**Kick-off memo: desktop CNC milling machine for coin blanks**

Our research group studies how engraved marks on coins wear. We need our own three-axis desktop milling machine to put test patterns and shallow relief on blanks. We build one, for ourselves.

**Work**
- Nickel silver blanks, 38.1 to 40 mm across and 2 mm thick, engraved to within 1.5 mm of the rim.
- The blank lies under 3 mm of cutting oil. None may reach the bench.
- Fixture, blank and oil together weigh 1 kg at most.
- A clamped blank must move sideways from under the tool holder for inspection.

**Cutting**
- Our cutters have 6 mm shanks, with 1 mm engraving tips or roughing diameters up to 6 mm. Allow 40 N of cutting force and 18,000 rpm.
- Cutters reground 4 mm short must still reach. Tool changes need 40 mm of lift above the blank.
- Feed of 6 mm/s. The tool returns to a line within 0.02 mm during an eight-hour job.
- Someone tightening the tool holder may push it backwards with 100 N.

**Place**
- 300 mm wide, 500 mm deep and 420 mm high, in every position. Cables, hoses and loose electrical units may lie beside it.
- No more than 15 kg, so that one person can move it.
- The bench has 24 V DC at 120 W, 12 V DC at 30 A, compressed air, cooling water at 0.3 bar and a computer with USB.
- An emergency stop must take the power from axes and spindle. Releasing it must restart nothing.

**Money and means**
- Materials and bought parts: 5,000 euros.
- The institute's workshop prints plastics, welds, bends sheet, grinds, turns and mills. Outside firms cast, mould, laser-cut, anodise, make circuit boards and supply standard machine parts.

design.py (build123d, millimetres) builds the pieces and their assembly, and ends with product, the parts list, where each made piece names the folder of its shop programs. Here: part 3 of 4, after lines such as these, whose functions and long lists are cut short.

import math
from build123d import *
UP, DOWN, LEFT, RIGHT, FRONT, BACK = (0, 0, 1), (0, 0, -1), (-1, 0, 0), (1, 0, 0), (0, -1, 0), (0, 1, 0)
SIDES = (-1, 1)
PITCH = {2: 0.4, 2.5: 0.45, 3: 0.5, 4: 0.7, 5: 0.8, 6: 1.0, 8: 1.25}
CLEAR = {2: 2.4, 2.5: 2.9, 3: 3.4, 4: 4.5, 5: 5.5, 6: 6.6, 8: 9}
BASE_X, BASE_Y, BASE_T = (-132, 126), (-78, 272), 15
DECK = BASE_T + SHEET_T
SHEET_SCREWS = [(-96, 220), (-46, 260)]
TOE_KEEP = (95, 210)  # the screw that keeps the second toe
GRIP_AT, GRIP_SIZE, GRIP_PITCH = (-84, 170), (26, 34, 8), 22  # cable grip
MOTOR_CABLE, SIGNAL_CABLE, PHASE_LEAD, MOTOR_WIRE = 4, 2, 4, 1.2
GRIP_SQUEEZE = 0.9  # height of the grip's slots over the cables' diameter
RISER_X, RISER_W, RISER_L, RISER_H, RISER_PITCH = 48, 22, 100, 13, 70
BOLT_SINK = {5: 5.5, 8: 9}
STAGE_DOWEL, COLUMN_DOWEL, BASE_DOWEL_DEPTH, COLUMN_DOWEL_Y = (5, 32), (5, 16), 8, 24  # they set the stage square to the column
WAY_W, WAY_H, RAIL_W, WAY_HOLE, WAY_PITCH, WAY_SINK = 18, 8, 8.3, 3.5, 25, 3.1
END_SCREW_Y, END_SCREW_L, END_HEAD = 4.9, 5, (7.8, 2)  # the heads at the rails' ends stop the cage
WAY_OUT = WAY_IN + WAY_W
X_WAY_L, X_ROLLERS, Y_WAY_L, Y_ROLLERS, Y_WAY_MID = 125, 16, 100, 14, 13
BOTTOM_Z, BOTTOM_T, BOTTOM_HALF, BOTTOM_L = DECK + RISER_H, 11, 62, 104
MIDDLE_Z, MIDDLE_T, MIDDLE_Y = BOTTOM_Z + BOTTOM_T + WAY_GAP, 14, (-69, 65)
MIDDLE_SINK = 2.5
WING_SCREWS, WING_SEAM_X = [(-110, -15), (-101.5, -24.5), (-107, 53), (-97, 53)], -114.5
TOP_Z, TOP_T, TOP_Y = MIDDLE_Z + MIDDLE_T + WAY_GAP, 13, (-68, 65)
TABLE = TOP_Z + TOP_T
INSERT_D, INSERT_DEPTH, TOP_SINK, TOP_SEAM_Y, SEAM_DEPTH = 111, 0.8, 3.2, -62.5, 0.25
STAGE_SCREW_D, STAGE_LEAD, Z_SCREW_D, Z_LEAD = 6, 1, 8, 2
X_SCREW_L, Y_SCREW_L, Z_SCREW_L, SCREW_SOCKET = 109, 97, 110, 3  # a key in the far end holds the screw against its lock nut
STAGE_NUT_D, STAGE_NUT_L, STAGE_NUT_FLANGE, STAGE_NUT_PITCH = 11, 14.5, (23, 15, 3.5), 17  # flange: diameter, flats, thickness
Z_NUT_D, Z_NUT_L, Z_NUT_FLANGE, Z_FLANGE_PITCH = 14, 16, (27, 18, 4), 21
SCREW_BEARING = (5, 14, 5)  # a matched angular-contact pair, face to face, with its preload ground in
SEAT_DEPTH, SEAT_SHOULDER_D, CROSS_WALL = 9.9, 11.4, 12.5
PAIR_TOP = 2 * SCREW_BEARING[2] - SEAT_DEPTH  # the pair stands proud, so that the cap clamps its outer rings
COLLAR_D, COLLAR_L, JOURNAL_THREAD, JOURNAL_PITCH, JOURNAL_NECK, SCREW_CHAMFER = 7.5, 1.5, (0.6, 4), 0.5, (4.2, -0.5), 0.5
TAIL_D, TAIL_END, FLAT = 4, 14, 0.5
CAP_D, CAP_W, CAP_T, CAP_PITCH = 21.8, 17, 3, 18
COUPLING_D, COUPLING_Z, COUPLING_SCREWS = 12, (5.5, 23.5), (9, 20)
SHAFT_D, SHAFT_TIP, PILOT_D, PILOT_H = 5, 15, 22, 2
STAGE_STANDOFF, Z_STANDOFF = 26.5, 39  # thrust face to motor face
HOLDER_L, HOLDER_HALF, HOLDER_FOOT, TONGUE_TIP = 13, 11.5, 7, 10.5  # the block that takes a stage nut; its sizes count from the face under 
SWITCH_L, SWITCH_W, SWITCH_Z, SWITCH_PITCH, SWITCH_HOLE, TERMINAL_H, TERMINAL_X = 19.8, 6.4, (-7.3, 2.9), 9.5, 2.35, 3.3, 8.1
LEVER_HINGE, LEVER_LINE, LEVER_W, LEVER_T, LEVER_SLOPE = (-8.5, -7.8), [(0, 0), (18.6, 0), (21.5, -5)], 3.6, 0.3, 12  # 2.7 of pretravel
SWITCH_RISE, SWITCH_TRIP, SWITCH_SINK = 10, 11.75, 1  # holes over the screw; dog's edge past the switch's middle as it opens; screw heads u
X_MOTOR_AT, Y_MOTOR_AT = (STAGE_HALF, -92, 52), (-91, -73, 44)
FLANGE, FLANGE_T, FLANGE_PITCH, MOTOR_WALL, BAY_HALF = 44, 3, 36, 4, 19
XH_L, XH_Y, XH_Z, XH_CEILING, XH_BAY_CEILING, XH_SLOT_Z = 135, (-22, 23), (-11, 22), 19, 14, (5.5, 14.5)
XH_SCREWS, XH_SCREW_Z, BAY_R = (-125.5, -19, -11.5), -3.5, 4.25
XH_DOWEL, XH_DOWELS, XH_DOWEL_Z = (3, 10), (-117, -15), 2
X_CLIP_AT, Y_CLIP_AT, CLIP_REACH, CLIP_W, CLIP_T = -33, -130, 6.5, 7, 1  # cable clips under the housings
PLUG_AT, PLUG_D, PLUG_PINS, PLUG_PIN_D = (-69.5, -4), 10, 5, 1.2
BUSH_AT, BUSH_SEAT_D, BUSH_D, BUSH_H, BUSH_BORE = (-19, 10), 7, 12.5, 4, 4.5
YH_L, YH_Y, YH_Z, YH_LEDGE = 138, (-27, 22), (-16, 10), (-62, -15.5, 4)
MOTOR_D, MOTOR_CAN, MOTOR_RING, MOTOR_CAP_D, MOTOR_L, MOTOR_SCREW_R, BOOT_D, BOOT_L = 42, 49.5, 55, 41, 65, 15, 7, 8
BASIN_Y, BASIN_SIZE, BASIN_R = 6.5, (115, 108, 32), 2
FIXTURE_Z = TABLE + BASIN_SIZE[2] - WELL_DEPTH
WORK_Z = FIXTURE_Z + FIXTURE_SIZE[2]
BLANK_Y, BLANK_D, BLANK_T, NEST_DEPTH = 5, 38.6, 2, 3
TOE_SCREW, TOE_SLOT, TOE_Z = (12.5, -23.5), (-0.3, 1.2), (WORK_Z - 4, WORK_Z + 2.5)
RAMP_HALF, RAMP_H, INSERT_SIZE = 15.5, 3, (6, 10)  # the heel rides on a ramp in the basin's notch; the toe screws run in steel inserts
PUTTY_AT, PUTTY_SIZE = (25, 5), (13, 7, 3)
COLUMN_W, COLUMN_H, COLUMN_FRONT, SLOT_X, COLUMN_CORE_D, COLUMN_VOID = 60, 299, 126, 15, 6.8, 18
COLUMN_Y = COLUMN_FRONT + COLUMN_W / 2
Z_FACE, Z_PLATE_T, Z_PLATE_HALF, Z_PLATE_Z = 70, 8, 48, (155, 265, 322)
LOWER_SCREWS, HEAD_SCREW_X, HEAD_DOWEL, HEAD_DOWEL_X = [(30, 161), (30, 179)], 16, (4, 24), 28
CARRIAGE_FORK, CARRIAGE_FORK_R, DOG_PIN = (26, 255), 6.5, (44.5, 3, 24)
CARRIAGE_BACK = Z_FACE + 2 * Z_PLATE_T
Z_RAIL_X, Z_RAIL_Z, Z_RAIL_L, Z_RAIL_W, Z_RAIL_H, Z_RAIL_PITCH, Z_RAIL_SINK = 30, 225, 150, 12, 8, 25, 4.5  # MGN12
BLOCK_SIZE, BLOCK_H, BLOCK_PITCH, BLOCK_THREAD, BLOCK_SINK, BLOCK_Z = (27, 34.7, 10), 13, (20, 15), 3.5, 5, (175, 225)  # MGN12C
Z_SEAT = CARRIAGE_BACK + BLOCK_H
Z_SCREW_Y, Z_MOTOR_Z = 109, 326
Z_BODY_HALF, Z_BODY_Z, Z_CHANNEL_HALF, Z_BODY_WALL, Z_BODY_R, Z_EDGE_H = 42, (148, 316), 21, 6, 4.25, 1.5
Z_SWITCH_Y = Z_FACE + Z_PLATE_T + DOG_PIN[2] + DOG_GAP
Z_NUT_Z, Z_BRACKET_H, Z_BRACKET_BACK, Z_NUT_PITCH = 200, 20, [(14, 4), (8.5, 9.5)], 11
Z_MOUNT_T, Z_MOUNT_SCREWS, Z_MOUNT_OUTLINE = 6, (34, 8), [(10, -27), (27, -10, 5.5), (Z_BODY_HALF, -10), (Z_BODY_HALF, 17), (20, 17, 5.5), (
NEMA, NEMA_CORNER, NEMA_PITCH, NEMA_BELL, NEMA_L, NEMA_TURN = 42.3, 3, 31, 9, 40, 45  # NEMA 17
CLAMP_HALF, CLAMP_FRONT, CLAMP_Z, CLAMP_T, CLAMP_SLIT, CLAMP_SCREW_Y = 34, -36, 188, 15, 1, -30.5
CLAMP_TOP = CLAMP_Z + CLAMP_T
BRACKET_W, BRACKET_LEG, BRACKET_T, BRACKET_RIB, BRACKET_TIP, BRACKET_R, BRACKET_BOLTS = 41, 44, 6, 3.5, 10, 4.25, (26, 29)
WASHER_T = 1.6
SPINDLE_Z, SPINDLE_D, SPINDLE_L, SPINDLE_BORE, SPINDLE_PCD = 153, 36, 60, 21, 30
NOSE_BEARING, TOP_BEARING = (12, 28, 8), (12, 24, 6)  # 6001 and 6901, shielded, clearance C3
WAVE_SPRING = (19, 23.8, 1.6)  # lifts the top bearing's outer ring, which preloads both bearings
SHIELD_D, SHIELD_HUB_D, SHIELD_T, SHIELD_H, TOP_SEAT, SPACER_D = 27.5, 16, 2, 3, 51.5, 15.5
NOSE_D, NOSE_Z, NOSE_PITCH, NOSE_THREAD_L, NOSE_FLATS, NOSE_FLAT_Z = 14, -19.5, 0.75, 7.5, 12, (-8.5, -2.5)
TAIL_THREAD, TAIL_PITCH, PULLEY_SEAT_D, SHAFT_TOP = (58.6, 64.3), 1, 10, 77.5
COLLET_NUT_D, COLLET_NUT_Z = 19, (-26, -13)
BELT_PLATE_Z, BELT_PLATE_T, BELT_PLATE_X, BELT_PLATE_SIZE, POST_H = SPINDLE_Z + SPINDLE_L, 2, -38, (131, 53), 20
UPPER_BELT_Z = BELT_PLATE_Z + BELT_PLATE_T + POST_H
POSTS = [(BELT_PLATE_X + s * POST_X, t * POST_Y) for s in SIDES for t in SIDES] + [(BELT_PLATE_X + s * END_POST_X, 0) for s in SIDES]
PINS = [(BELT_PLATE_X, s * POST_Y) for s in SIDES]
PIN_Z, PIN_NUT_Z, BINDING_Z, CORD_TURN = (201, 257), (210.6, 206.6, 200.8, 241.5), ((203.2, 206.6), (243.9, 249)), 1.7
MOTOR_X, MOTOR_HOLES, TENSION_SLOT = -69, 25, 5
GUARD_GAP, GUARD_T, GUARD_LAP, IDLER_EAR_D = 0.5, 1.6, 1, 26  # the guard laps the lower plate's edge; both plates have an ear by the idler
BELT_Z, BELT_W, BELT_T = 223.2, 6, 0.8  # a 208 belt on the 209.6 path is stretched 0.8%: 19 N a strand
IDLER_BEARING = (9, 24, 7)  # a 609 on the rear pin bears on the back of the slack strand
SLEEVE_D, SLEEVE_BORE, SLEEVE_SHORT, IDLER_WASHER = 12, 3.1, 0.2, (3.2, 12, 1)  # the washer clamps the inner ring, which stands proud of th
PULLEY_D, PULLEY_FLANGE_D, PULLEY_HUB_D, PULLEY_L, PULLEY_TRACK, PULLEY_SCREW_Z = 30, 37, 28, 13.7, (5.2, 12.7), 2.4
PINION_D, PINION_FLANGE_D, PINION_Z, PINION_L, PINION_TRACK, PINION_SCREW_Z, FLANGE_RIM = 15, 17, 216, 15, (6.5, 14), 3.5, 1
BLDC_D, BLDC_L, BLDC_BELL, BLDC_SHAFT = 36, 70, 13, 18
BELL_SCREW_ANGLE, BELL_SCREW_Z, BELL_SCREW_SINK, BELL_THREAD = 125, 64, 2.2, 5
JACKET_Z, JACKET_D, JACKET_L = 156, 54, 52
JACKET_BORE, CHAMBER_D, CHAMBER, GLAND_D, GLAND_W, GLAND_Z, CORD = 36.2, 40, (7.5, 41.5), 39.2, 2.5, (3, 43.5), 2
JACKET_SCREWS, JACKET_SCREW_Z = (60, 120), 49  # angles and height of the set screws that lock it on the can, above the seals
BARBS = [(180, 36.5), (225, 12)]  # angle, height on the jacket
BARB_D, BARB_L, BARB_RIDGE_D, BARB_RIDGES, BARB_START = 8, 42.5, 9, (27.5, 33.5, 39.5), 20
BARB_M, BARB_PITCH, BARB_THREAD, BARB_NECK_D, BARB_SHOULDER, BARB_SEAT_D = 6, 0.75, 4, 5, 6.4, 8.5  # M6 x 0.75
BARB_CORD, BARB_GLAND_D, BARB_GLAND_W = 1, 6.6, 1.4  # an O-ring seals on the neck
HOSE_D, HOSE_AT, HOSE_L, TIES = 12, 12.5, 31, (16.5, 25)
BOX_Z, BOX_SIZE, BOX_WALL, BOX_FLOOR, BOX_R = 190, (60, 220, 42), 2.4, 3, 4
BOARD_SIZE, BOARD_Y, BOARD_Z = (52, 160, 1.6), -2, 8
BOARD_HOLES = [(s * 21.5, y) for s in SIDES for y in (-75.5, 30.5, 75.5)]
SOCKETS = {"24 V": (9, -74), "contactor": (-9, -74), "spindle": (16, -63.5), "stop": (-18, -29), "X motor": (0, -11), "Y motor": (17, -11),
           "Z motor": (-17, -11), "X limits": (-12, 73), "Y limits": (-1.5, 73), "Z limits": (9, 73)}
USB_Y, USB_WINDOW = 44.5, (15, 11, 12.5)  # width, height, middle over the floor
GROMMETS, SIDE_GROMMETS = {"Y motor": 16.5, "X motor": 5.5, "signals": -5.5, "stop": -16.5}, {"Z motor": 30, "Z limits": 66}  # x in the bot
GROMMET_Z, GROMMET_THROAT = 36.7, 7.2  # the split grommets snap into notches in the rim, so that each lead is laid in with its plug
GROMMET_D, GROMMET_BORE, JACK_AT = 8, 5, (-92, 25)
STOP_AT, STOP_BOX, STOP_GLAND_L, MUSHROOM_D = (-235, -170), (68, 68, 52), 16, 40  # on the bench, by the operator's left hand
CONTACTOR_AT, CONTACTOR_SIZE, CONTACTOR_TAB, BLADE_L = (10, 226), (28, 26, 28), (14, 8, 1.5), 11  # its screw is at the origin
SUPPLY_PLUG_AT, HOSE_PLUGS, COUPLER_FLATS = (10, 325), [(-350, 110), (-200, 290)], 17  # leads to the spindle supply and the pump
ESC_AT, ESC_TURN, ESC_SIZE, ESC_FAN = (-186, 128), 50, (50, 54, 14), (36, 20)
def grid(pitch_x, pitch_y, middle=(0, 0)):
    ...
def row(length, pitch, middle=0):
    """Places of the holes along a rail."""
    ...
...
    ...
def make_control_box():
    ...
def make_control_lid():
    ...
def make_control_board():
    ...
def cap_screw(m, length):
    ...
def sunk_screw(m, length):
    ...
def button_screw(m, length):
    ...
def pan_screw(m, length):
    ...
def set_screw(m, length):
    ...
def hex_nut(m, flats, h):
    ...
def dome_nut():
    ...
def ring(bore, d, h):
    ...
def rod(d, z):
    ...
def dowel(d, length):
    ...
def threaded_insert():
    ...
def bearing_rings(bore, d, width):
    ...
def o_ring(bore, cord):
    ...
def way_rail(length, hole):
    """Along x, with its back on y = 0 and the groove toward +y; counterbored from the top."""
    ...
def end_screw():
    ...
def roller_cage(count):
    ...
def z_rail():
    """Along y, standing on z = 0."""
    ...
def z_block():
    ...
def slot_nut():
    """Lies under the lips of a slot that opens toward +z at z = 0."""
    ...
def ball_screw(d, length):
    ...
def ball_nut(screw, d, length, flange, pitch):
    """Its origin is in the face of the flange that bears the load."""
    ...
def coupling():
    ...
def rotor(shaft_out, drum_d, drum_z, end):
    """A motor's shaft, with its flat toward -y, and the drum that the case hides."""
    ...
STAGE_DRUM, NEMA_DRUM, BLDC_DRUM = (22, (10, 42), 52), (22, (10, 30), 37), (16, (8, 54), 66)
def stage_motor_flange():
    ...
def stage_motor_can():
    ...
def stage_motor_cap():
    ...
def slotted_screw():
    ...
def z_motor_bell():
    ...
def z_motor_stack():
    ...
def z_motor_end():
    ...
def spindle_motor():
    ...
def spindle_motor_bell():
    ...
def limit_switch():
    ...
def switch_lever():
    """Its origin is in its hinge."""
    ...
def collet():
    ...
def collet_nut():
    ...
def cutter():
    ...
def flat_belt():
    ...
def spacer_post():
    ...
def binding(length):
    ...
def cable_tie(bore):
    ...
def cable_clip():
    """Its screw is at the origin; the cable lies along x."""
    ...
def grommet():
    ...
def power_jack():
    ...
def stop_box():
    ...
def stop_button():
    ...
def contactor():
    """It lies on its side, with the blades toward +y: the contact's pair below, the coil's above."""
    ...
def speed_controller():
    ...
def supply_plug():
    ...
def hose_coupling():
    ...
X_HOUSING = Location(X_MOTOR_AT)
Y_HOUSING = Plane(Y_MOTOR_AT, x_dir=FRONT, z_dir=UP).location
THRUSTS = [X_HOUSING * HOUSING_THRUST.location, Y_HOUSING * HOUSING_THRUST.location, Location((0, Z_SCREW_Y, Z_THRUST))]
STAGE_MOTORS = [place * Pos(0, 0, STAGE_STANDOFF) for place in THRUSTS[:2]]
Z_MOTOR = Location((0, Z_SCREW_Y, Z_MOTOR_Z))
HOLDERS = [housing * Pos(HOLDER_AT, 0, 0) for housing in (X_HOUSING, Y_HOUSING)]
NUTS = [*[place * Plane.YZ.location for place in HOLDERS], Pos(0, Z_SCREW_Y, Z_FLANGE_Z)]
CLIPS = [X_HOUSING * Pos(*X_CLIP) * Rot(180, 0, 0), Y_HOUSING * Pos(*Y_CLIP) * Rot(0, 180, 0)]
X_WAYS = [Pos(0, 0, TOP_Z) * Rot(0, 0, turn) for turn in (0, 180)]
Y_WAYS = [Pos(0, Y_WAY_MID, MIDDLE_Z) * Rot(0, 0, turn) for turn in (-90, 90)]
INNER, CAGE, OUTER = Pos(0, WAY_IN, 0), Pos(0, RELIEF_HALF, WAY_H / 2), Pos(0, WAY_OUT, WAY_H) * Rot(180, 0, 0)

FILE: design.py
SWITCHES = [*[X_HOUSING * Plane((x, SWITCH_Y, SWITCH_RISE), x_dir=(s, 0, 0), z_dir=UP).location for x, s in zip(X_SWITCHES, SIDES)],
            *[Y_HOUSING * Plane((x, SWITCH_Y, -SWITCH_RISE), x_dir=(s, 0, 0), z_dir=DOWN).location for x, s in zip(Y_SWITCHES, SIDES)],
            *[Plane((Z_BODY_HALF + SWITCH_W / 2, Z_SWITCH_Y, z), x_dir=(0, 0, s), z_dir=BACK).location for z, s in zip(Z_SWITCHES, SIDES)]]
SPINDLE = Pos(0, 0, SPINDLE_Z)
SHAFT = SPINDLE * Rot(0, 0, 45)
PULLEY = SHAFT * Pos(0, 0, TAIL_THREAD[1])
PINION = Pos(MOTOR_X, 0, PINION_Z)
BLDC = Pos(MOTOR_X, 0, BELT_PLATE_Z) * Rot(180, 0, 0)
BELL_SCREW = seat((*polar(BLDC_D / 2 - BELL_SCREW_SINK, BELL_SCREW_ANGLE), BELL_SCREW_Z), (*polar(1, BELL_SCREW_ANGLE), 0))
IDLER = Pos(*PINS[1], BELT_PLATE_Z + BELT_PLATE_T)
JACKET_SCREW_PLACES = [Pos(MOTOR_X, 0, JACKET_Z + JACKET_SCREW_Z) * seat((*polar(BLDC_D / 2 + 8, a), 0), (*polar(1, a), 0)) for a in JACKET_SCREWS]
BARB_PLACES = [Plane((MOTOR_X + polar(BARB_START, a)[0], polar(BARB_START, a)[1], JACKET_Z + z), x_dir=DOWN, z_dir=(*polar(1, a), 0)).location for a, z in BARBS]
BOX = Plane((0, COLUMN_FRONT + COLUMN_W, BOX_Z), x_dir=LEFT, z_dir=BACK).location
BOARD = BOX * Pos(0, BOARD_Y, BOARD_Z)
GROMMET_PLACES = {**{name: BOX * Plane((x, -BOX_SIZE[1] / 2, GROMMET_Z), x_dir=RIGHT, z_dir=FRONT).location for name, x in GROMMETS.items()},
                  **{name: BOX * Plane((-BOX_SIZE[0] / 2, y, GROMMET_Z), x_dir=FRONT, z_dir=LEFT).location for name, y in SIDE_GROMMETS.items()}}
BEHIND_GROMMET = Pos(0, 0, -BOX_WALL - 3.5)
STOP, CONTACTOR = Pos(*STOP_AT, 0), Pos(*CONTACTOR_AT, DECK)
JACK = BOX * seat((BOX_SIZE[0] / 2, *JACK_AT), RIGHT)
ESC = Pos(*ESC_AT, 0) * Rot(0, 0, ESC_TURN)


def upright(x, y, z):
    """The place of a piece of the Z axis that is drawn lying flat."""
    return Plane((x, y, z), x_dir=RIGHT, z_dir=FRONT).location


def fronts(points, y, way=FRONT):
    return [seat((x, y, z), way) for x, z in points]


def tops(points, z, way=UP):
    return [seat((x, y, z), way) for x, y in points]


def each(places, shape):
    return [place * shape for place in places]


def rail_ends(ways, length):
    return [way * rail * seat((s * length / 2, END_SCREW_Y, WAY_H / 2), (s, 0, 0)) for way in ways for rail in (INNER, OUTER) for s in SIDES]


# ---------------------------------------------------------------- words for the product

def where(place, point=(0, 0, 0)):
    return [round(v, 3) for v in (place * Pos(*point)).position]


def way_of(place, direction):
    return [round(b - a, 4) for a, b in zip(where(place), where(place, direction))]


def some(name, first, last=None):
    return [f"{name}-{k}" for k in range(first, (last or first) + 1)]


def made(name, material, finish, *threads):
    return {name: {"folder": name.lower().replace(" ", "_"), "material": material, "finish": finish, **({"threads": list(threads)} if threads else {})}}


def bought(what, *names, **more):
    return {name: {"bought": what, **more} for name in names}


def thread(d, start, end, male=False, pitch=None):
    return {"male": male, "d": d, "pitch": pitch or PITCH[d], "from": list(start), "to": list(end)}


def end_threads(length):
    return [thread(3, (s * length / 2, END_SCREW_Y, WAY_H / 2), (s * (length / 2 - END_SCREW_L - 1), END_SCREW_Y, WAY_H / 2)) for s in SIDES]


def put(copies, way=UP, travel=30):
    return {"put": [copies] if isinstance(copies, str) else copies, "from": list(way), "travel": travel}


def group(name, first, *steps):
    return {"group": name, "steps": [{"put": [first] if isinstance(first, str) else first}, *steps]}


def cable(d, finish, *stations):
    """Stations are (body, point) or (body, point, direction); between its neighbours a station takes their direction."""
    points, out = [Vector(s[1]) for s in stations], []
    for k, (body, point, *way) in enumerate(stations):
        legs = [(b - a).normalized() for a, b in zip(points[max(k - 1, 0):k + 1], points[max(k - 1, 0) + 1:k + 2])]
        direction = Vector(way[0]) if way else sum(legs, Vector())
        out.append([body, list(point), [round(v, 3) for v in direction.normalized()]])
    return {"d": d, "finish": finish, "through": out}


def fixed(*points):
    return [("frame", p) for p in points]


def into_socket(name, shift=0):
    x, y = SOCKETS[name]
    return [("frame", where(BOARD, (x + shift, y, 11)), FRONT), ("frame", where(BOARD, (x + shift, y, BOARD_SIZE[2])), FRONT)]


def into_box(name):
    """Up through a grommet in the box's bottom wall, and on to the socket; the four thin cables share one."""
    dx, dz = (k * SIGNAL_CABLE / 2 for k in SIGNALS.get(name, (0, 0)))
    x = GROMMETS["signals" if name in SIGNALS else name]
    heights = [-BOX_SIZE[1] / 2 - 6, -BOX_SIZE[1] / 2 + 9] + [USB_Y] * (SOCKETS[name][1] > USB_Y)  # it stays high over the modules
    return [("frame", where(BOX, (x + dx, y, GROMMET_Z + dz)), UP) for y in heights] + into_socket(name)


def through_clip(k, way):
    ends = [where(CLIPS[k], (s * (CLIP_W / 2 + 1), CLIP_REACH, SIGNAL_CABLE / 2 + CLIP_T)) for s in SIDES]
    return [("y slide", p, way) for p in sorted(ends, key=lambda p: Vector(p).dot(Vector(way)))]


def blade(s, share, way):
    """A terminal of the contactor, at that share of its height."""
    w, length, h = CONTACTOR_SIZE
    return "frame", where(CONTACTOR, (s * w / 4, CONTACTOR_TAB[1] + length + BLADE_L - 2, share * h)), way


def through_grip(y, d):
    return [("frame", (GRIP_AT[0] + s * (GRIP_SIZE[0] / 2 + 2), GRIP_AT[1] + y, DECK + GRIP_SQUEEZE * d / 2), RIGHT) for s in SIDES]


def terminal(k, s, shift=(0, 0, 0)):
    """The tip of a terminal of limit switch k, or a point beside it: s = -1 is the common one, s = 1 the normally closed one."""
    return where(Pos(*shift) * SWITCHES[k], (s * TERMINAL_X, 0, SWITCH_Z[1] + TERMINAL_H - 1))


def z_lead(finish, dy, dz, *stations):
    y, z = SIDE_GROMMETS["Z motor"], GROMMET_Z
    wall = [("frame", where(BOX, (-BOX_SIZE[0] / 2 + k, y + dy, z + dz)), LEFT) for k in (-5, 6)]
    return cable(MOTOR_WIRE, finish, *fixed(*stations), *wall, ("frame", where(BOX, (-17 + 2 * dy + dz, y - 25, z + 2 * dz)), DOWN), *into_socket("Z motor", 3 * dy + 1.5 * dz))


def phase_lead(finish, k):
    return cable(PHASE_LEAD, finish, ("z slide", (MOTOR_X + 4 * k, 9, BELT_PLATE_Z - BLDC_L), DOWN), ("z slide", (MOTOR_X + 4 * k, 26, 128), BACK),
                 *fixed((-105, 130 + 4 * k, 100), (-190, 175 + 4 * k, 92), (-228 - 4 * k, 150, 72 - 3 * k), (-216 - 4 * k, 128 + 3 * k, 38)), ("frame", where(ESC, (-8 + 6 * k, 22.5, ESC_SIZE[2])), DOWN))


def supply_lead(finish, k, *end):
    return cable(PHASE_LEAD, finish, ("frame", where(ESC, (21.5, 6 * k - 8, ESC_SIZE[2])), UP),
                 *fixed((-160 - 6 * k, 150, 55), (-140 - 6 * k, 175, 72), (-148 - 5 * k, 205, 30), (-148 - 5 * k, 250, 2), (-140 - 4 * k, 275 + 3 * k, 2), (-115, 279 + 5 * k, 2), (-40, 278 + 5 * k, 2)), *end)


def into_plug(s):
    return "frame", (SUPPLY_PLUG_AT[0] + 4 * s, SUPPLY_PLUG_AT[1] - 12, 4.5), BACK


def hose(k, *points):
    start = ("z slide", where(BARB_PLACES[k], (0, 0, HOSE_AT + HOSE_L)), way_of(BARB_PLACES[k], UP))
    return cable(HOSE_D, "#c5ccc6 plastic", start, ("z slide", points[0]), *fixed(*points[1:]), ("frame", (HOSE_PLUGS[k][0], HOSE_PLUGS[k][1] - 18, COUPLER_FLATS / 2), BACK))


def screw_set(k, axis, nut, holder, screws):
    """A ball screw with the block that takes its nut; the flange is tightened last, with the axis run up to its bearings."""
    return group(f"{axis} screw set", [f"{axis} screw-1", nut], put(holder, way_of(THRUSTS[k], UP), 125), put(screws, way_of(THRUSTS[k], DOWN), 55))


def fit_stage_screw(k, axis):
    """It rises into the open bay, and slides home toward the motor."""
    return {"put": [f"@{axis} screw set"], "path": [way_of(THRUSTS[k], (0, 0, -TAIL_END - CROSS_WALL - 0.5)), [0, 0, -45]]}


def fit_bearings(k):
    way = way_of(THRUSTS[k], UP)
    return [*[put([f"Screw bearing inner-{n}", f"Screw bearing outer-{n}"], way, 50) for n in (2 * k + 1, 2 * k + 2)], put(f"Lock nut-{k + 1}", way, 45),
            put(f"Bearing cap-{k + 1}", way, 45), put(some("Cap screw", 2 * k + 1, 2 * k + 2), way, 50), put(f"Coupling-{k + 1}", way, 45)]


def fit_stage_motor(k):
    way = way_of(THRUSTS[k], UP)
    return [put([f"{name}-{k + 1}" for name in ("Stage motor", "Stage motor flange", "Stage motor cap", "Stage rotor")], way), put(some("Motor cap screw", 2 * k + 1, 2 * k + 2), way),
            put(some("Flange screw", 4 * k + 1, 4 * k + 4), way, 70), put(some("Coupling screw", 2 * k + 1, 2 * k + 2), DOWN, 25)]


def fit_switches(k, way, travel):
    return [put([f"Limit switch-{n}", f"Switch lever-{n}"], way, travel) for n in (2 * k + 1, 2 * k + 2)]


def fit_ways(axis):
    return [put([*[f"{axis} {name}-{n}" for name in ("inner rail", "roller cage", "outer rail")], *some(f"{axis} end screw", 4 * n - 3, 4 * n)]) for n in (1, 2)]


def rails(axis, side):
    """Both inner or both outer rails of an axis, with their end screws."""
    first = 1 if side == "inner" else 3
    return [*some(f"{axis} {side} rail", 1, 2), *some(f"{axis} end screw", first, first + 1), *some(f"{axis} end screw", first + 4, first + 5)]


def turning(k):
    """What turns with ball screw k."""
    return [*some("Screw bearing inner", 2 * k + 1, 2 * k + 2), f"Lock nut-{k + 1}", f"Coupling-{k + 1}", *some("Coupling screw", 2 * k + 1, 2 * k + 2)]


BLACK_ALUMINIUM, BRIGHT, GREY_ANODISED, CARBON_BLACK, RED_LAMINATE, GREY_CABLE = "#262422 anodised aluminium", "aluminium", "#8c887c anodised aluminium", "#151515 anodised aluminium", "#7a1f22 plastic", "#b4b0a4 plastic"
AL, HARD_AL, LAMINATE, STAINLESS = "aluminium 6061-T6", "aluminium 7075-T6", "phenolic laminate", "stainless steel"
STAGE_STEPPER = "stepper motor ZSS 42.200.1,2, 24 V 1.2 A 0.14 N m"
STAGE_BALL_SCREW, Z_BALL_SCREW = (f"ground ball screw {d} x {lead} with preloaded flange nut" for d, lead in ((STAGE_SCREW_D, STAGE_LEAD), (Z_SCREW_D, Z_LEAD)))
ROLLER_WAY = "crossed-roller slide way 3-{} with anti-creep rack and end screws"
STOP_STATION, HARD_STEEL = "emergency stop station with latching mushroom and two opening contacts, 24 V 3 A", {"material": "bearing steel 100Cr6", "finish": "steel"}
SIGNALS = {"X limits": (1, -1), "Y limits": (-1, -1), "spindle": (1, 1), "contactor": (-1, 1)}
X_SWITCH_SCREWS = [*some("Left switch screw", 1, 2), *some("Right switch screw", 1, 2)]
CLEAR_OF_BASIN = {"z": 20}

if __name__ == "__main__":
    screw_inner, screw_outer = bearing_rings(*SCREW_BEARING)
    nose_inner, nose_outer = bearing_rings(*NOSE_BEARING)
    top_inner, top_outer = bearing_rings(*TOP_BEARING)
    idler_inner, idler_outer = bearing_rings(*IDLER_BEARING)
    bearing_places = [place * Pos(0, 0, z) for place in THRUSTS for z in (-SEAT_DEPTH, PAIR_TOP - SCREW_BEARING[2])]
    pair_tops = [place * Pos(0, 0, PAIR_TOP) for place in THRUSTS]
    grub_places = [place * seat((0, FLAT - d / 2 - 4, z), FRONT) for place in THRUSTS for d, z in zip((TAIL_D, SHAFT_D), COUPLING_SCREWS)]
    x_switch_screws = [X_HOUSING * seat((x, XH_Y[0] + SWITCH_SINK, SWITCH_RISE), FRONT) for x in switch_holes(X_SWITCHES)]
    m3_nut = hex_nut(3, 5.5, 2.4)
    journal_thread = [thread(SCREW_BEARING[0], (0, 0, JOURNAL_THREAD[0]), (0, 0, JOURNAL_THREAD[1]), True, JOURNAL_PITCH)]
    assembly = Compound(children=[
        Location() * make_base_plate(),  # Base plate-1
        *each(tops(STAGE_DOWELS, BASE_T - BASE_DOWEL_DEPTH), dowel(*STAGE_DOWEL)),  # Stage dowel
        *each(tops(COLUMN_DOWELS, BASE_T - BASE_DOWEL_DEPTH), dowel(*COLUMN_DOWEL)),  # Column dowel
        Pos(0, 0, BASE_T) * make_base_sheet(),  # Base sheet-1
        *each(tops(SHEET_SCREWS, DECK), sunk_screw(4, 10)),  # Sheet screw
        Pos(*GRIP_AT, DECK) * make_cable_grip(),  # Cable grip-1
        *each(tops(GRIP_SCREWS, DECK + GRIP_SIZE[2]), sunk_screw(4, 20)),  # Grip screw
        *each([Pos(s * RISER_X, Y_WAY_MID, DECK) for s in SIDES], make_stage_riser()),  # Stage riser
        *each(tops(STAGE_BOLTS, BOLT_SINK[5], DOWN), cap_screw(5, 35)),  # Stage bolt
        Pos(0, 0, BOTTOM_Z) * make_bottom_plate(),  # Bottom plate-1
        *each([p * INNER for p in Y_WAYS], way_rail(Y_WAY_L, CLEAR[3])),  # Y inner rail
        *each([p * CAGE for p in Y_WAYS], roller_cage(Y_ROLLERS)),  # Y roller cage
        *each([p * OUTER for p in Y_WAYS], way_rail(Y_WAY_L, 4)),  # Y outer rail
        *each(rail_ends(Y_WAYS, Y_WAY_L), end_screw()),  # Y end screw
        *each(tops(Y_INNER_HOLES, MIDDLE_Z + WAY_H - WAY_SINK), cap_screw(3, 10)),  # Y inner screw
        *each(tops(Y_OUTER_HOLES, MIDDLE_Z + MIDDLE_T - MIDDLE_SINK), button_screw(4, 8)),  # Y outer screw
        *each([seat((WAY_OUT + 8, y, MIDDLE_Z + WAY_H / 2), RIGHT) for y in Y_PRELOAD], set_screw(3, 8)),  # Y preload screw
        Pos(0, 0, MIDDLE_Z) * make_middle_plate(),  # Middle plate-1
        Y_HOUSING * make_y_housing(),  # Y housing-1
        *each(tops(WING_SCREWS, MIDDLE_Z + MIDDLE_T), sunk_screw(3, 8)),  # Wing screw
        *each([p * INNER for p in X_WAYS], way_rail(X_WAY_L, CLEAR[3])),  # X inner rail
        *each([p * CAGE for p in X_WAYS], roller_cage(X_ROLLERS)),  # X roller cage
        *each([p * OUTER for p in X_WAYS], way_rail(X_WAY_L, 4)),  # X outer rail
        *each(rail_ends(X_WAYS, X_WAY_L), end_screw()),  # X end screw
        *each(tops(X_INNER_HOLES, TOP_Z + WAY_H - WAY_SINK), cap_screw(3, 10)),  # X inner screw
        *each(tops(X_OUTER_HOLES, TABLE - TOP_SINK), button_screw(4, 6)),  # X outer screw
        *each([seat((x, WAY_OUT + 8, TOP_Z + WAY_H / 2), BACK) for x in X_PRELOAD], set_screw(3, 8)),  # X preload screw
        Pos(0, 0, TOP_Z) * make_top_plate(),  # Top plate-1
        X_HOUSING * make_x_housing(),  # X housing-1
        *each([X_HOUSING * seat((x, BAY_HALF, XH_SCREW_Z), FRONT) for x in XH_SCREWS], cap_screw(4, 10)),  # Housing screw
        *each([X_HOUSING * seat((x, BAY_HALF, XH_DOWEL_Z), BACK) for x in XH_DOWELS], dowel(*XH_DOWEL)),  # Housing dowel
        *each(CLIPS, cable_clip()),  # Cable clip
        *each([p * Pos(0, 0, CLIP_T) for p in CLIPS], button_screw(3, 5)),  # Clip screw
        X_HOUSING * upright(PLUG_AT[0], XH_Y[0], PLUG_AT[1]) * make_housing_plug(),  # Housing plug-1
        X_HOUSING * upright(BUSH_AT[0], XH_Y[0], BUSH_AT[1]) * make_housing_bush(),  # Housing bush-1
        *each([X_HOUSING * seat(p, FRONT) for p in PORT_SCREWS], pan_screw(2, 3)),  # Port screw
        *each(SWITCHES, limit_switch()),  # Limit switch
        *each([p * Pos(LEVER_HINGE[0], 0, LEVER_HINGE[1]) for p in SWITCHES], switch_lever()),  # Switch lever
        *each(x_switch_screws[:2], sunk_screw(2, 10)),  # Left switch screw
        *each(x_switch_screws[2:], sunk_screw(2, 10)),  # Right switch screw
        *each([Y_HOUSING * seat((x, YH_Y[0], -SWITCH_RISE), FRONT) for x in switch_holes(Y_SWITCHES)], sunk_screw(2, 16)),  # Y switch screw
        *each([place * Plane((x, SWITCH_W - BAY_HALF, z), x_dir=RIGHT, z_dir=BACK).location for place, z, switches in ((X_HOUSING, SWITCH_RISE, X_SWITCHES), (Y_HOUSING, -SWITCH_RISE, Y_SWITCHES)) for x in switch_holes(switches)], hex_nut(2, 4, 1.6)),  # Switch nut
        *each([seat((Z_BODY_HALF + SWITCH_W, Z_SWITCH_Y, z), RIGHT) for z in switch_holes(Z_SWITCHES)], cap_screw(2, 10)),  # Z switch screw
        HOLDERS[0] * make_x_nut_holder(),  # X nut holder-1
        HOLDERS[1] * make_y_nut_holder(),  # Y nut holder-1
        *each(NUTS[:2], ball_nut(STAGE_SCREW_D, STAGE_NUT_D, STAGE_NUT_L, STAGE_NUT_FLANGE, STAGE_NUT_PITCH)),  # Stage nut
        *each([p * seat((s * STAGE_NUT_PITCH / 2, 0, -STAGE_NUT_FLANGE[2]), DOWN) for p in NUTS[:2] for s in SIDES], button_screw(3, 8)),  # Nut screw
        *each(tops(X_NUT_HOLES, X_MOTOR_AT[2] - HOLDER_FOOT, DOWN), cap_screw(2.5, 20)),  # X holder screw
        *each(tops(Y_NUT_HOLES, BOTTOM_Z, DOWN), cap_screw(2.5, 10)),  # Y holder screw
        THRUSTS[0] * ball_screw(STAGE_SCREW_D, X_SCREW_L),  # X screw-1
        THRUSTS[1] * ball_screw(STAGE_SCREW_D, Y_SCREW_L),  # Y screw-1
        THRUSTS[2] * ball_screw(Z_SCREW_D, Z_SCREW_L),  # Z screw-1
        *each(bearing_places, screw_inner),  # Screw bearing inner
        *each(bearing_places, screw_outer),  # Screw bearing outer
        *each(pair_tops, hex_nut(5, 8, 2.5)),  # Lock nut
        *each(pair_tops, make_bearing_cap()),  # Bearing cap
        *each([p * Pos(s * CAP_PITCH / 2, 0, CAP_T) for p in pair_tops for s in SIDES], cap_screw(2, 8)),  # Cap screw
        *each(THRUSTS, coupling()),  # Coupling
        *each(grub_places, set_screw(3, 4)),  # Coupling screw
        *each(STAGE_MOTORS, stage_motor_can()),  # Stage motor
        *each(STAGE_MOTORS, stage_motor_flange()),  # Stage motor flange
        *each(STAGE_MOTORS, stage_motor_cap()),  # Stage motor cap
        *each([p * Pos(0, s * MOTOR_SCREW_R, MOTOR_L) * Rot(0, 0, -45) for p in STAGE_MOTORS for s in SIDES], slotted_screw()),  # Motor cap screw
        *each(STAGE_MOTORS, rotor(STAGE_STANDOFF - SHAFT_TIP, *STAGE_DRUM)),  # Stage rotor
        *each([p * Pos(x, y, FLANGE_T) for p in STAGE_MOTORS for x, y in FLANGE_HOLES], cap_screw(3, 6)),  # Flange screw
        Pos(*STOP_SCREW, TABLE) * cap_screw(3, 6),  # Basin stop-1
        Pos(0, BASIN_Y, TABLE) * make_basin(),  # Basin-1
        *each(tops(BASIN_SCREWS, TABLE + BASIN_SIZE[2]), sunk_screw(5, 40)),  # Basin screw
        *each(tops(TOE_SCREWS, FIXTURE_Z), threaded_insert()),  # Toe insert
        Pos(0, 0, FIXTURE_Z) * make_fixture_plate(),  # Fixture plate-1
        *each(tops(FIXTURE_SCREWS, WORK_Z), sunk_screw(4, 16)),  # Fixture screw
        Pos(0, BLANK_Y, WORK_Z - NEST_DEPTH) * coin_blank(),  # Coin blank-1
        Pos(0, 0, TOE_Z[0]) * make_toe_clamp(),  # Toe clamp-1
        *each(tops(TOE_SCREWS, TOE_Z[1]), cap_screw(4, 20)),  # Toe screw
        Pos(TOE_KEEP[0] - TOE_SCREW[0], TOE_KEEP[1] - TOE_SCREW[1], DECK) * make_second_toe(),  # Second toe-1
        Pos(*TOE_KEEP, DECK + TOE_Z[1] - TOE_Z[0]) * cap_screw(4, 20),  # Second toe screw-1
        Pos(*PUTTY_AT, WORK_Z) * putty(),  # Putty-1
        Pos(0, COLUMN_Y, BASE_T) * make_column(),  # Column-1
        *each(tops(COLUMN_BOLTS, BOLT_SINK[8], DOWN), cap_screw(8, 25)),  # Column bolt
        *each([upright(x, COLUMN_FRONT, z) for x, z in Z_BOLTS] + [BOX * Pos(x, y, 0) for x, y in BOX_HOLES], slot_nut()),  # Slot nut
        THRUSTS[2] * make_z_body(),  # Z body-1
        *each(fronts(Z_BOLTS, COLUMN_FRONT - Z_BODY_WALL), cap_screw(6, 14)),  # Z body bolt
        *each(fronts([Z_STOP], COLUMN_FRONT - Z_BODY_WALL), cap_screw(4, 5)),  # Z stop
        *each([upright(s * Z_RAIL_X, Z_SEAT, Z_RAIL_Z) for s in SIDES], z_rail()),  # Z rail
        *each(fronts(Z_RAIL_HOLES, Z_SEAT - Z_RAIL_H + Z_RAIL_SINK), cap_screw(3, 8)),  # Z rail screw
        *each([upright(x, Z_SEAT, z) for x, z in BLOCKS], z_block()),  # Z block
        upright(0, CARRIAGE_BACK, Z_PLATE_Z[0]) * make_z_carriage(),  # Z carriage-1
        *each(fronts(BLOCK_HOLES, CARRIAGE_BACK - Z_PLATE_T + BLOCK_SINK), cap_screw(3, 6)),  # Block screw
        Pos(0, Z_SCREW_Y, Z_NUT_Z) * make_nut_bracket(),  # Nut bracket-1
        NUTS[2] * ball_nut(Z_SCREW_D, Z_NUT_D, Z_NUT_L, Z_NUT_FLANGE, Z_FLANGE_PITCH),  # Z nut-1
        *each([NUTS[2] * seat((s * Z_FLANGE_PITCH / 2, 0, -Z_NUT_FLANGE[2]), DOWN) for s in SIDES], cap_screw(3, 10)),  # Z nut screw
        *each(fronts(Z_NUT_HOLES, CARRIAGE_BACK - Z_PLATE_T + SINK[4]), cap_screw(4, 12)),  # Nut bracket screw
        seat((DOG_PIN[0], CARRIAGE_BACK - Z_PLATE_T, Z_NUT_Z), BACK) * rod(DOG_PIN[1], (0, DOG_PIN[2])),  # Z dog-1
        Pos(0, Z_SCREW_Y, Z_BODY_Z[1]) * make_z_motor_plate(),  # Z motor plate-1
        *each([Pos(x, Z_SCREW_Y + y, Z_BODY_Z[1] + Z_MOUNT_T) for x, y in Z_MOUNT_HOLES], sunk_screw(4, 12)),  # Motor plate screw
        Z_MOTOR * Rot(0, 0, NEMA_TURN) * z_motor_stack(),  # Z motor-1
        Z_MOTOR * Rot(0, 0, NEMA_TURN) * z_motor_bell(),  # Z motor bell-1
        Z_MOTOR * Rot(0, 0, NEMA_TURN) * z_motor_end(),  # Z motor end-1
        Z_MOTOR * rotor(Z_STANDOFF - SHAFT_TIP, *NEMA_DRUM),  # Z rotor-1
        *each([seat((x, Z_SCREW_Y + y, Z_BODY_Z[1] + SINK[3]), DOWN) for x, y in NEMA_HOLES], cap_screw(3, 10)),  # Z motor screw
        upright(0, Z_FACE + Z_PLATE_T, Z_PLATE_Z[0]) * make_lower_z_plate(),  # Lower Z plate-1
        *each(fronts(LOWER_HOLES, Z_FACE + SINK[4]), cap_screw(4, 10)),  # Lower plate screw
        upright(0, Z_FACE + Z_PLATE_T, Z_PLATE_Z[1]) * make_upper_z_plate(),  # Upper Z plate-1
        *each(fronts(UPPER_HOLES, Z_FACE + SINK[4]), cap_screw(4, 10)),  # Upper plate screw

        Pos(0, 0, CLAMP_Z) * make_spindle_clamp(),  # Spindle clamp-1
        *each(fronts(HEAD_HOLES, Z_FACE + Z_PLATE_T - SINK[5], BACK), cap_screw(5, 16)),  # Head screw
        *each(fronts(HEAD_DOWELS, CARRIAGE_BACK), dowel(*HEAD_DOWEL)),  # Head dowel
        Pos(0, Z_FACE, CLAMP_TOP) * make_head_bracket(),  # Head bracket-1
        *each([Pos(0, Z_FACE - BRACKET_BOLTS[0], CLAMP_TOP + BRACKET_T), *fronts([BRACKET_HOLE], Z_FACE - BRACKET_T)], ring(8.4, 16, WASHER_T)),  # Bracket washer
        Pos(0, Z_FACE - BRACKET_BOLTS[0], CLAMP_TOP + BRACKET_T + WASHER_T) * button_screw(8, 20),  # Bracket foot bolt-1
        *each(fronts([BRACKET_HOLE], Z_FACE - BRACKET_T - WASHER_T), button_screw(8, 25)),  # Bracket bolt
        seat((-CLAMP_HALF, CLAMP_SCREW_Y, CLAMP_Z + CLAMP_T / 2), LEFT) * ring(6.4, 11, WASHER_T),  # Clamp washer-1
        seat((-CLAMP_HALF - WASHER_T, CLAMP_SCREW_Y, CLAMP_Z + CLAMP_T / 2), LEFT) * cap_screw(6, 50),  # Clamp screw-1
        SPINDLE * make_spindle_housing(),  # Spindle housing-1
        SHAFT * make_spindle_shaft(),  # Spindle shaft-1
        SPINDLE * make_nose_shield(),  # Nose shield-1
        SPINDLE * Pos(0, 0, SHIELD_H) * nose_inner,  # Nose bearing inner-1
        SPINDLE * Pos(0, 0, SHIELD_H) * nose_outer,  # Nose bearing outer-1
        SPINDLE * Pos(0, 0, NOSE_SEAT) * make_bearing_spacer(),  # Bearing spacer-1
        SPINDLE * Pos(0, 0, SPRING_SEAT) * ring(*WAVE_SPRING),  # Preload spring-1
        SPINDLE * Pos(0, 0, TOP_SEAT) * top_inner,  # Top bearing inner-1
        SPINDLE * Pos(0, 0, TOP_SEAT) * top_outer,  # Top bearing outer-1
        SPINDLE * Pos(0, 0, TOP_SEAT + TOP_BEARING[2]) * hex_nut(12, 18, 6),  # Spindle nut-1
        SPINDLE * collet(),  # Collet-1
        SPINDLE * collet_nut(),  # Collet nut-1
        SPINDLE * cutter(),  # Cutter-1
        PULLEY * make_spindle_pulley(),  # Spindle pulley-1
        *each([PULLEY * seat((0, s * (PULLEY_SEAT_D / 2 - FLAT + 8), PULLEY_SCREW_Z), (0, s, 0)) for s in SIDES], set_screw(3, 8)),  # Spindle pulley screw
        Pos(0, 0, BELT_PLATE_Z) * make_lower_belt_plate(),  # Lower belt plate-1
        *each(tops(SPINDLE_HOLES, BELT_PLATE_Z + BELT_PLATE_T), button_screw(3, 8)),  # Belt plate screw
        BLDC * spindle_motor(),  # Spindle motor-1
        BLDC * spindle_motor_bell(),  # Spindle motor bell-1
        BLDC * BELL_SCREW * pan_screw(2, 4),  # Bell screw-1
        BLDC * rotor(BLDC_SHAFT, *BLDC_DRUM),  # Spindle rotor-1
        *each([Pos(MOTOR_X, s * MOTOR_HOLES / 2, BELT_PLATE_Z + BELT_PLATE_T) for s in SIDES], button_screw(3, 6)),  # Spindle motor screw
        PINION * make_motor_pulley(),  # Motor pulley-1
        PINION * seat((0, SHAFT_D / 2 - FLAT + 5, PINION_SCREW_Z), BACK) * set_screw(3, 5),  # Motor pulley screw-1
        PINION * seat((0, -SHAFT_D / 2 - 4, PINION_SCREW_Z), FRONT) * set_screw(3, 4),  # Balance screw-1
        Pos(0, 0, BELT_Z) * flat_belt(),  # Belt-1
        IDLER * make_idler_sleeve(),  # Idler sleeve-1
        IDLER * Pos(0, 0, IDLER_SEAT) * idler_inner,  # Idler inner-1
        IDLER * Pos(0, 0, IDLER_SEAT) * idler_outer,  # Idler outer-1
        IDLER * Pos(0, 0, IDLER_TOP) * ring(*IDLER_WASHER),  # Idler washer-1
        IDLER * Pos(0, 0, IDLER_TOP + IDLER_WASHER[2]) * m3_nut,  # Idler nut-1
        *each(tops(POSTS, BELT_PLATE_Z + BELT_PLATE_T), spacer_post()),  # Spacer post
        *each(tops(POSTS, BELT_PLATE_Z, DOWN), m3_nut),  # Post nut
        Pos(0, 0, UPPER_BELT_Z) * make_upper_belt_plate(),  # Upper belt plate-1
        Pos(0, 0, BELT_PLATE_Z + BELT_PLATE_T - GUARD_LAP) * make_belt_guard(),  # Belt guard-1
        *each(tops(POSTS, UPPER_BELT_Z + BELT_PLATE_T + GUARD_T), pan_screw(3, 10)),  # Post screw
        *each(tops(PINS, PIN_Z[1]), rod(3, (PIN_Z[0] - PIN_Z[1], 0))),  # Threaded pin
        *each([Pos(x, y, z) * Rot(0, 0, 30) for z in PIN_NUT_Z for x, y in PINS], m3_nut),  # Pin nut
        *each(tops(PINS, PIN_Z[1] - 3.6), dome_nut()),  # Dome nut
        *each(tops(PINS, BINDING_Z[0][0]), binding(BINDING_Z[0][1] - BINDING_Z[0][0])),  # Lower binding
        *each(tops(PINS, BINDING_Z[1][0]), binding(BINDING_Z[1][1] - BINDING_Z[1][0])),  # Upper binding
        Pos(MOTOR_X, 0, JACKET_Z) * make_water_jacket(),  # Water jacket-1
        *each([Pos(MOTOR_X, 0, JACKET_Z + sum(gland) / 2) for gland in GLANDS], o_ring(BLDC_D, CORD)),  # Jacket seal
        *each(JACKET_SCREW_PLACES, set_screw(3, 8)),  # Jacket screw
        *each(BARB_PLACES, make_hose_barb()),  # Hose barb
        *each([p * Pos(0, 0, BARB_COLLAR - BARB_GLAND_W / 2) for p in BARB_PLACES], o_ring(BARB_NECK_D, BARB_CORD)),  # Barb seal
        *each([p * Pos(0, 0, HOSE_AT) for p in BARB_PLACES], ring(BARB_D, HOSE_D, HOSE_L)),  # Hose end
        *each([p * Pos(0, 0, z) * Rot(0, 0, 180) for p in BARB_PLACES for z in TIES], cable_tie(HOSE_D - 0.2)),  # Hose tie
        BOX * make_control_box(),  # Control box-1
        *each([BOX * Pos(x, y, BOX_FLOOR) for x, y in BOX_HOLES], ring(6.4, 18, WASHER_T)),  # Box washer
        *each([BOX * Pos(x, y, BOX_FLOOR + WASHER_T) for x, y in BOX_HOLES], button_screw(6, 12)),  # Box bolt
        BOARD * make_control_board(),  # Control board-1
        *each([BOARD * Pos(x, y, BOARD_SIZE[2]) for x, y in BOARD_HOLES], pan_screw(2.9, 8)),  # Board screw
        *each(GROMMET_PLACES.values(), grommet()),  # Grommet
        GROMMET_PLACES["Z limits"] * BEHIND_GROMMET * cable_tie(GRIP_SQUEEZE * SIGNAL_CABLE),  # Cable stop-1
        GROMMET_PLACES["signals"] * BEHIND_GROMMET * cable_tie(GRIP_SQUEEZE * GROMMET_BORE),  # Bundle stop-1
        *each([GROMMET_PLACES[name] * BEHIND_GROMMET for name in ("Z motor", "stop")], cable_tie(GRIP_SQUEEZE * MOTOR_CABLE)),  # Wire stop
        JACK * power_jack(),  # Power jack-1
        JACK * Pos(0, 0, -BOX_WALL - 4) * hex_nut(8, 13, 4),  # Jack nut-1
        BOX * Pos(0, 0, BOX_SIZE[2]) * make_control_lid(),  # Control lid-1
        *each([BOX * Pos(x, y, BOX_SIZE[2] + BOX_WALL) for x, y in LID_HOLES], pan_screw(2.9, 9.5)),  # Lid screw
        STOP * stop_box(),  # Stop box-1
        STOP * Pos(0, 0, STOP_BOX[2]) * stop_button(),  # Stop button-1
        CONTACTOR * contactor(),  # Contactor-1
        CONTACTOR * Pos(0, 0, CONTACTOR_TAB[2]) * cap_screw(4, 12),  # Contactor screw-1
        ESC * speed_controller(),  # Speed controller-1
        Pos(*SUPPLY_PLUG_AT, 0) * supply_plug(),  # Supply plug-1
        *each([Pos(x, y, COUPLER_FLATS / 2) * Rot(-90, 0, 0) for x, y in HOSE_PLUGS], hose_coupling()),  # Hose coupling
    ])
    product = {
        "name": "Desktop CNC coin mill",
        "yearly": 1,
        "pieces": {
            **made("Base plate", AL, BRIGHT), **made("Base sheet", LAMINATE, "#4e2a1c plastic"), **made("Cable grip", AL, BLACK_ALUMINIUM), **made("Stage riser", AL, BRIGHT),
            **made("Bottom plate", AL, BLACK_ALUMINIUM), **made("Middle plate", AL, BLACK_ALUMINIUM), **made("Top plate", AL, BLACK_ALUMINIUM),
            **made("X housing", AL, BLACK_ALUMINIUM), **made("Y housing", AL, BLACK_ALUMINIUM), **made("Housing plug", AL, BLACK_ALUMINIUM), **made("Housing bush", "acetal (POM)", "black plastic"),
            **made("Bearing cap", AL, BRIGHT), **made("X nut holder", AL, BRIGHT), **made("Y nut holder", AL, BRIGHT), **made("Nut bracket", AL, BRIGHT),
            **bought(STAGE_BALL_SCREW, "X screw", "Y screw", **HARD_STEEL, threads=journal_thread), **bought(STAGE_BALL_SCREW, "Stage nut", **HARD_STEEL),
            **bought(Z_BALL_SCREW, "Z screw", **HARD_STEEL, threads=journal_thread), **bought(Z_BALL_SCREW, "Z nut", **HARD_STEEL),
            **made("Basin", "acetal (POM)", "white plastic"), **made("Fixture plate", LAMINATE, RED_LAMINATE), **made("Toe clamp", LAMINATE, RED_LAMINATE), **made("Second toe", LAMINATE, RED_LAMINATE),
            **made("Column", "aluminium 6063-T6", BRIGHT), **made("Z body", AL, BRIGHT), **made("Z motor plate", AL, BRIGHT), **made("Z carriage", AL, BRIGHT),
            **made("Lower Z plate", AL, GREY_ANODISED), **made("Upper Z plate", AL, GREY_ANODISED), **made("Head bracket", AL, GREY_ANODISED), **made("Spindle clamp", AL, BRIGHT),
            **made("Spindle housing", "stainless steel 303", "stainless steel"), **made("Spindle shaft", "alloy steel 42CrMo4", "steel"),
            **made("Nose shield", "stainless steel 303", "stainless steel"), **made("Bearing spacer", "stainless steel 303", "stainless steel"),
            **made("Spindle pulley", AL, BLACK_ALUMINIUM), **made("Motor pulley", AL, BLACK_ALUMINIUM), **made("Idler sleeve", AL, BRIGHT),
            **made("Lower belt plate", HARD_AL, CARBON_BLACK, *[thread(3, (x, y, 0), (x, y, BELT_PLATE_T)) for x, y in PINS]), **made("Upper belt plate", HARD_AL, CARBON_BLACK),
            **made("Water jacket", AL, BRIGHT, *[thread(BARB_M, (*polar(BARB_START + BARB_COLLAR - BARB_GLAND_W, a), z), (*polar(CHAMBER_D / 2, a), z), pitch=BARB_PITCH) for a, z in BARBS]),
            **made("Hose barb", AL, BRIGHT, thread(BARB_M, (0, 0, 0), (0, 0, BARB_THREAD), True, BARB_PITCH)),
            **made("Belt guard", "PETG", "black plastic"), **made("Control box", "PETG", "black plastic"), **made("Control lid", "PETG", "black plastic"), **made("Control board", "FR4", "green plastic"),
            **bought("coin blank 38.6 x 2", "Coin blank", material="nickel silver", finish="nickel", prop=True),
            **bought("fixing putty", "Putty", material="rubber", finish="#d9c832 plastic"),
            **bought("ISO4762 M2x8", "Cap screw"), **bought("ISO4762 M2x10", "Z switch screw"), **bought("ISO4762 M2.5x20", "X holder screw"), **bought("ISO4762 M2.5x10", "Y holder screw"),
            **bought("ISO4762 M3x6", "Flange screw", finish=STAINLESS), **bought("ISO4762 M3x6", "Basin stop", finish="blackened steel"), **bought("ISO4762 M3x6", "Block screw"),
            **bought("ISO4762 M3x8", "Z rail screw"), **bought("ISO4762 M3x10", "X inner screw", "Y inner screw", "Z motor screw", "Z nut screw"), **bought("ISO4762 M4x5", "Z stop"),
            **bought("ISO4762 M4x20", "Toe screw", "Second toe screw", finish=STAINLESS), **bought("ISO4762 M4x10", "Housing screw", "Lower plate screw", "Upper plate screw", finish="blackened steel"), **bought("ISO4762 M4x12", "Nut bracket screw", "Contactor screw"),
            **bought("ISO4762 M5x16", "Head screw"), **bought("ISO4762 M5x35", "Stage bolt"), **bought("ISO4762 M6x14", "Z body bolt"), **bought("ISO4762 M6x50", "Clamp screw", finish=STAINLESS), **bought("ISO4762 M8x25", "Column bolt"),
            **bought("ISO10642 M2x10", "Left switch screw", finish="blackened steel"), **bought("ISO10642 M2x10", "Right switch screw", finish=STAINLESS), **bought("ISO10642 M2x16", "Y switch screw"),
            **bought("ISO10642 M3x8", "Wing screw", finish=STAINLESS),
            **bought("ISO10642 M4x10", "Sheet screw", finish="blackened steel"), **bought("ISO10642 M4x12", "Motor plate screw"), **bought("ISO10642 M4x16", "Fixture screw", finish=STAINLESS),
            **bought("ISO10642 M4x20", "Grip screw"), **bought("ISO10642 M5x40", "Basin screw", finish="blackened steel"),
            **bought("ISO7380 M3x5", "Clip screw"), **bought("ISO7380 M3x6", "Spindle motor screw"), **bought("ISO7380 M3x8", "Belt plate screw", "Nut screw"), **bought("ISO7380 M4x6", "X outer screw"), **bought("ISO7380 M4x8", "Y outer screw"), **bought("ISO7380 M6x12", "Box bolt"),
            **bought("ISO7380 M8x20", "Bracket foot bolt", finish=STAINLESS), **bought("ISO7380 M8x25", "Bracket bolt", finish=STAINLESS),
            **bought("ISO7045 M2x3", "Port screw"), **bought("ISO7045 M2x4", "Bell screw", finish="blackened steel"), **bought("ISO7045 M3x10", "Post screw"), **bought("TAPPING 2.9x8", "Board screw"), **bought("TAPPING 2.9x9.5", "Lid screw"),
            **bought("ISO4026 M3x4", "Coupling screw", "Balance screw"), **bought("ISO4026 M3x5", "Motor pulley screw"),
            **bought("ISO4026 M3x8", "X preload screw", "Y preload screw", "Spindle pulley screw", "Jacket screw"),
            **{f"{name} dowel": {"bought": f"ISO2338 {d}x{length}"} for name, (d, length) in (("Stage", STAGE_DOWEL), ("Column", COLUMN_DOWEL), ("Housing", XH_DOWEL), ("Head", HEAD_DOWEL))},
            **bought("threaded insert M4 in M6, 10 long", "Toe insert", material="stainless steel 303", finish=STAINLESS,
                     threads=[thread(4, (0, 0, 0), (0, 0, -INSERT_SIZE[1])), thread(INSERT_SIZE[0], (0, 0, 0), (0, 0, -INSERT_SIZE[1]), True)]),
            **bought("ISO4032 M2", "Switch nut"), **bought("ISO4032 M3", "Post nut", "Pin nut", "Idler nut"), **bought("DIN1587 M3", "Dome nut"), **bought("ROD M3x56", "Threaded pin"), **bought("ISO2338 3x24", "Z dog"),
            **bought("ISO4035 M5x0.5", "Lock nut"), **bought("ISO4035 M8x1", "Jack nut"), **bought("ISO4035 M12x1", "Spindle nut"),
            **bought("large washer ISO 7093, 6.4 x 18", "Box washer", material="mild steel S235", finish="zinc steel"), **bought("ISO7089 M8", "Bracket washer"),
            **bought("small washer ISO 7092, 6.4 x 11", "Clamp washer", material="mild steel S235", finish="zinc steel"),
            **bought("mudguard washer 3.2 x 12 x 1", "Idler washer", material="mild steel S235", finish="zinc steel"),
            **bought("ORING 36x2", "Jacket seal", material="rubber NBR"), **bought("ORING 5x1", "Barb seal", material="rubber NBR"), **bought("JACK 5.5x2.1", "Power jack"),
            **bought("angular contact ball bearing 5 x 14 x 5, one of a matched pair DF, 1.2 kN axial", "Screw bearing inner", "Screw bearing outer", **HARD_STEEL),
            **bought("bearing preload wave spring for a 24 bore, 2.4 free, 65 N at 1.6", "Preload spring", material="spring steel", finish="steel"),
            **bought("BEARING 6001", "Nose bearing inner", "Nose bearing outer"), **bought("BEARING 6901", "Top bearing inner", "Top bearing outer"), **bought("BEARING 609", "Idler inner", "Idler outer", finish="blackened steel"),
            **{name: piece for axis, length in (("X", X_WAY_L), ("Y", Y_WAY_L)) for name, piece in {
                **bought(ROLLER_WAY.format(length), f"{axis} roller cage", **HARD_STEEL),
                **bought(ROLLER_WAY.format(length), f"{axis} end screw", **HARD_STEEL, threads=[thread(3, (0, 0, 0), (0, 0, -END_SCREW_L), True)]),
                **bought(ROLLER_WAY.format(length), f"{axis} inner rail", **HARD_STEEL, threads=end_threads(length)),
                **bought(ROLLER_WAY.format(length), f"{axis} outer rail", **HARD_STEEL,
                         threads=end_threads(length) + [thread(4, (x, WAY_HOLE, 0), (x, WAY_HOLE, WAY_H - WAY_SINK)) for x in row(length, WAY_PITCH)])}.items()},
            **bought("linear guide MGN12C, rail 150", "Z rail", material="stainless steel 420", finish="steel"),
            **bought("linear guide MGN12C, rail 150", "Z block", material="stainless steel 420", finish="steel", grams=34, threads=[thread(3, (x, y, BLOCK_H), (x, y, BLOCK_H - BLOCK_THREAD)) for x, y in grid(*BLOCK_PITCH)]),
            **bought("slot nut 8 M6", "Slot nut", material="mild steel S235", finish="zinc steel", threads=[thread(6, (0, 0, -0.5), (0, 0, -7.2))]),
            **bought("beam coupling 12 x 18, bores 4 and 5", "Coupling", material=AL, finish=BRIGHT, threads=[thread(3, (0, -COUPLING_D / 2, z), (0, -d / 2, z)) for d, z in zip((TAIL_D, SHAFT_D), COUPLING_SCREWS)]),
            **{name: {"bought": STAGE_STEPPER, "material": "mild steel S235", "finish": finish, "grams": grams} for name, finish, grams in (
                ("Stage motor", "stainless steel", 235), ("Stage motor flange", BLACK_ALUMINIUM, 18), ("Stage rotor", "steel", 60))},
            **bought(STAGE_STEPPER, "Stage motor cap", material=AL, finish=BLACK_ALUMINIUM, grams=35,
                     threads=[thread(2.5, (0, s * MOTOR_SCREW_R, MOTOR_L - 1.25), (0, s * MOTOR_SCREW_R, MOTOR_L - 8)) for s in SIDES]),
            **bought("slotted countersunk screw M2.5 x 7", "Motor cap screw", material="mild steel S235", finish="zinc steel", threads=[thread(2.5, (0, 0, -1.25), (0, 0, -7), True)]),
            **{name: {"bought": "stepper motor NEMA 17 x 40, 24 V 1.5 A 0.4 N m", "material": "mild steel S235", "finish": finish, "grams": grams, **more} for name, finish, grams, more in (
                ("Z motor", "black paint", 160, {}), ("Z motor end", BRIGHT, 30, {}), ("Z rotor", "steel", 60, {}),
                ("Z motor bell", BRIGHT, 30, {"threads": [thread(3, (x, y, 0), (x, y, 5)) for x, y in grid(NEMA_PITCH, NEMA_PITCH)]}))},
            **bought("brushless motor 3670 with closed can, 12 V 250 W 3200 kV", "Spindle motor", material=AL, finish=BLACK_ALUMINIUM, grams=180, threads=[thread(3, (0, s * MOTOR_HOLES / 2, 0), (0, s * MOTOR_HOLES / 2, 6)) for s in SIDES]),
            **bought("brushless motor 3670 with closed can, 12 V 250 W 3200 kV", "Spindle motor bell", material=AL, finish="#2c3aa8 paint", grams=20,
                     threads=[thread(2, where(BELL_SCREW), where(BELL_SCREW, (0, 0, -BELL_THREAD)))]),
            **bought("brushless motor 3670 with closed can, 12 V 250 W 3200 kV", "Spindle rotor", material="mild steel S235", finish="steel", grams=70),
            **bought("limit switch with long formed lever, 24 V 0.1 A", "Limit switch", material="PBT-GF30", finish="black plastic", grams=1.6),
            **bought("limit switch with long formed lever, 24 V 0.1 A", "Switch lever", material="stainless spring steel 301", finish="stainless steel"),
            **bought("collet ER11, 6 mm", "Collet", material="spring steel", finish="steel"),
            **bought("collet nut ER11", "Collet nut", material="alloy steel 42CrMo4", finish="#55504a paint", threads=[thread(NOSE_D, (0, 0, COLLET_NUT_Z[0] + 5.5), (0, 0, COLLET_NUT_Z[1]), pitch=NOSE_PITCH)]),
            **bought("carbide engraving cutter 1 mm, shank 6", "Cutter", material="tool steel O1", finish="steel"),
            **bought("endless woven high-speed flat belt 6 x 0.8 x 208, polyester in CR, 25 N at 1%", "Belt", material="rubber CR", finish="black rubber"),
            **bought("hexagon spacer M3 x 20, male and female", "Spacer post", material="PA6", finish="black plastic", threads=[thread(3, (0, 0, 0), (0, 0, -6), True), thread(3, (0, 0, POST_H), (0, 0, POST_H - 7))]),
            **bought("cord 1.7 mm, wound", "Lower binding", "Upper binding", material="fabric", finish="#dcc83c plastic"),
            **bought("silicone hose 8 x 12", "Hose end", material="silicone", finish="clear"), **bought("cable tie 2.5", "Hose tie", material="PA6", finish="black plastic", flexible=True),
            **bought("cable tie 2.5", "Cable stop", "Wire stop", "Bundle stop", material="PA6", finish="black plastic"), **bought("P-clip for a 2 mm cable", "Cable clip", material="PA6", finish="black plastic"),
            **bought("hose coupling to the pump, 8 mm", "Hose coupling", material="acetal (POM)", finish="white plastic"),
            **bought("split grommet 8 x 5", "Grommet", material="rubber", finish="black rubber"),
            **bought(STOP_STATION, "Stop box", material="PC", finish="#e8c018 plastic", grams=110), **bought(STOP_STATION, "Stop button", material="PA6", finish="#c0281e plastic", grams=30),
            **bought("power relay 70 A with tab, coil 24 V 290 ohm", "Contactor", material="PA6", finish="black plastic", grams=40),
            **bought("brushless speed controller 12 V 60 A with fan", "Speed controller", material="ABS", finish="black plastic", grams=90),
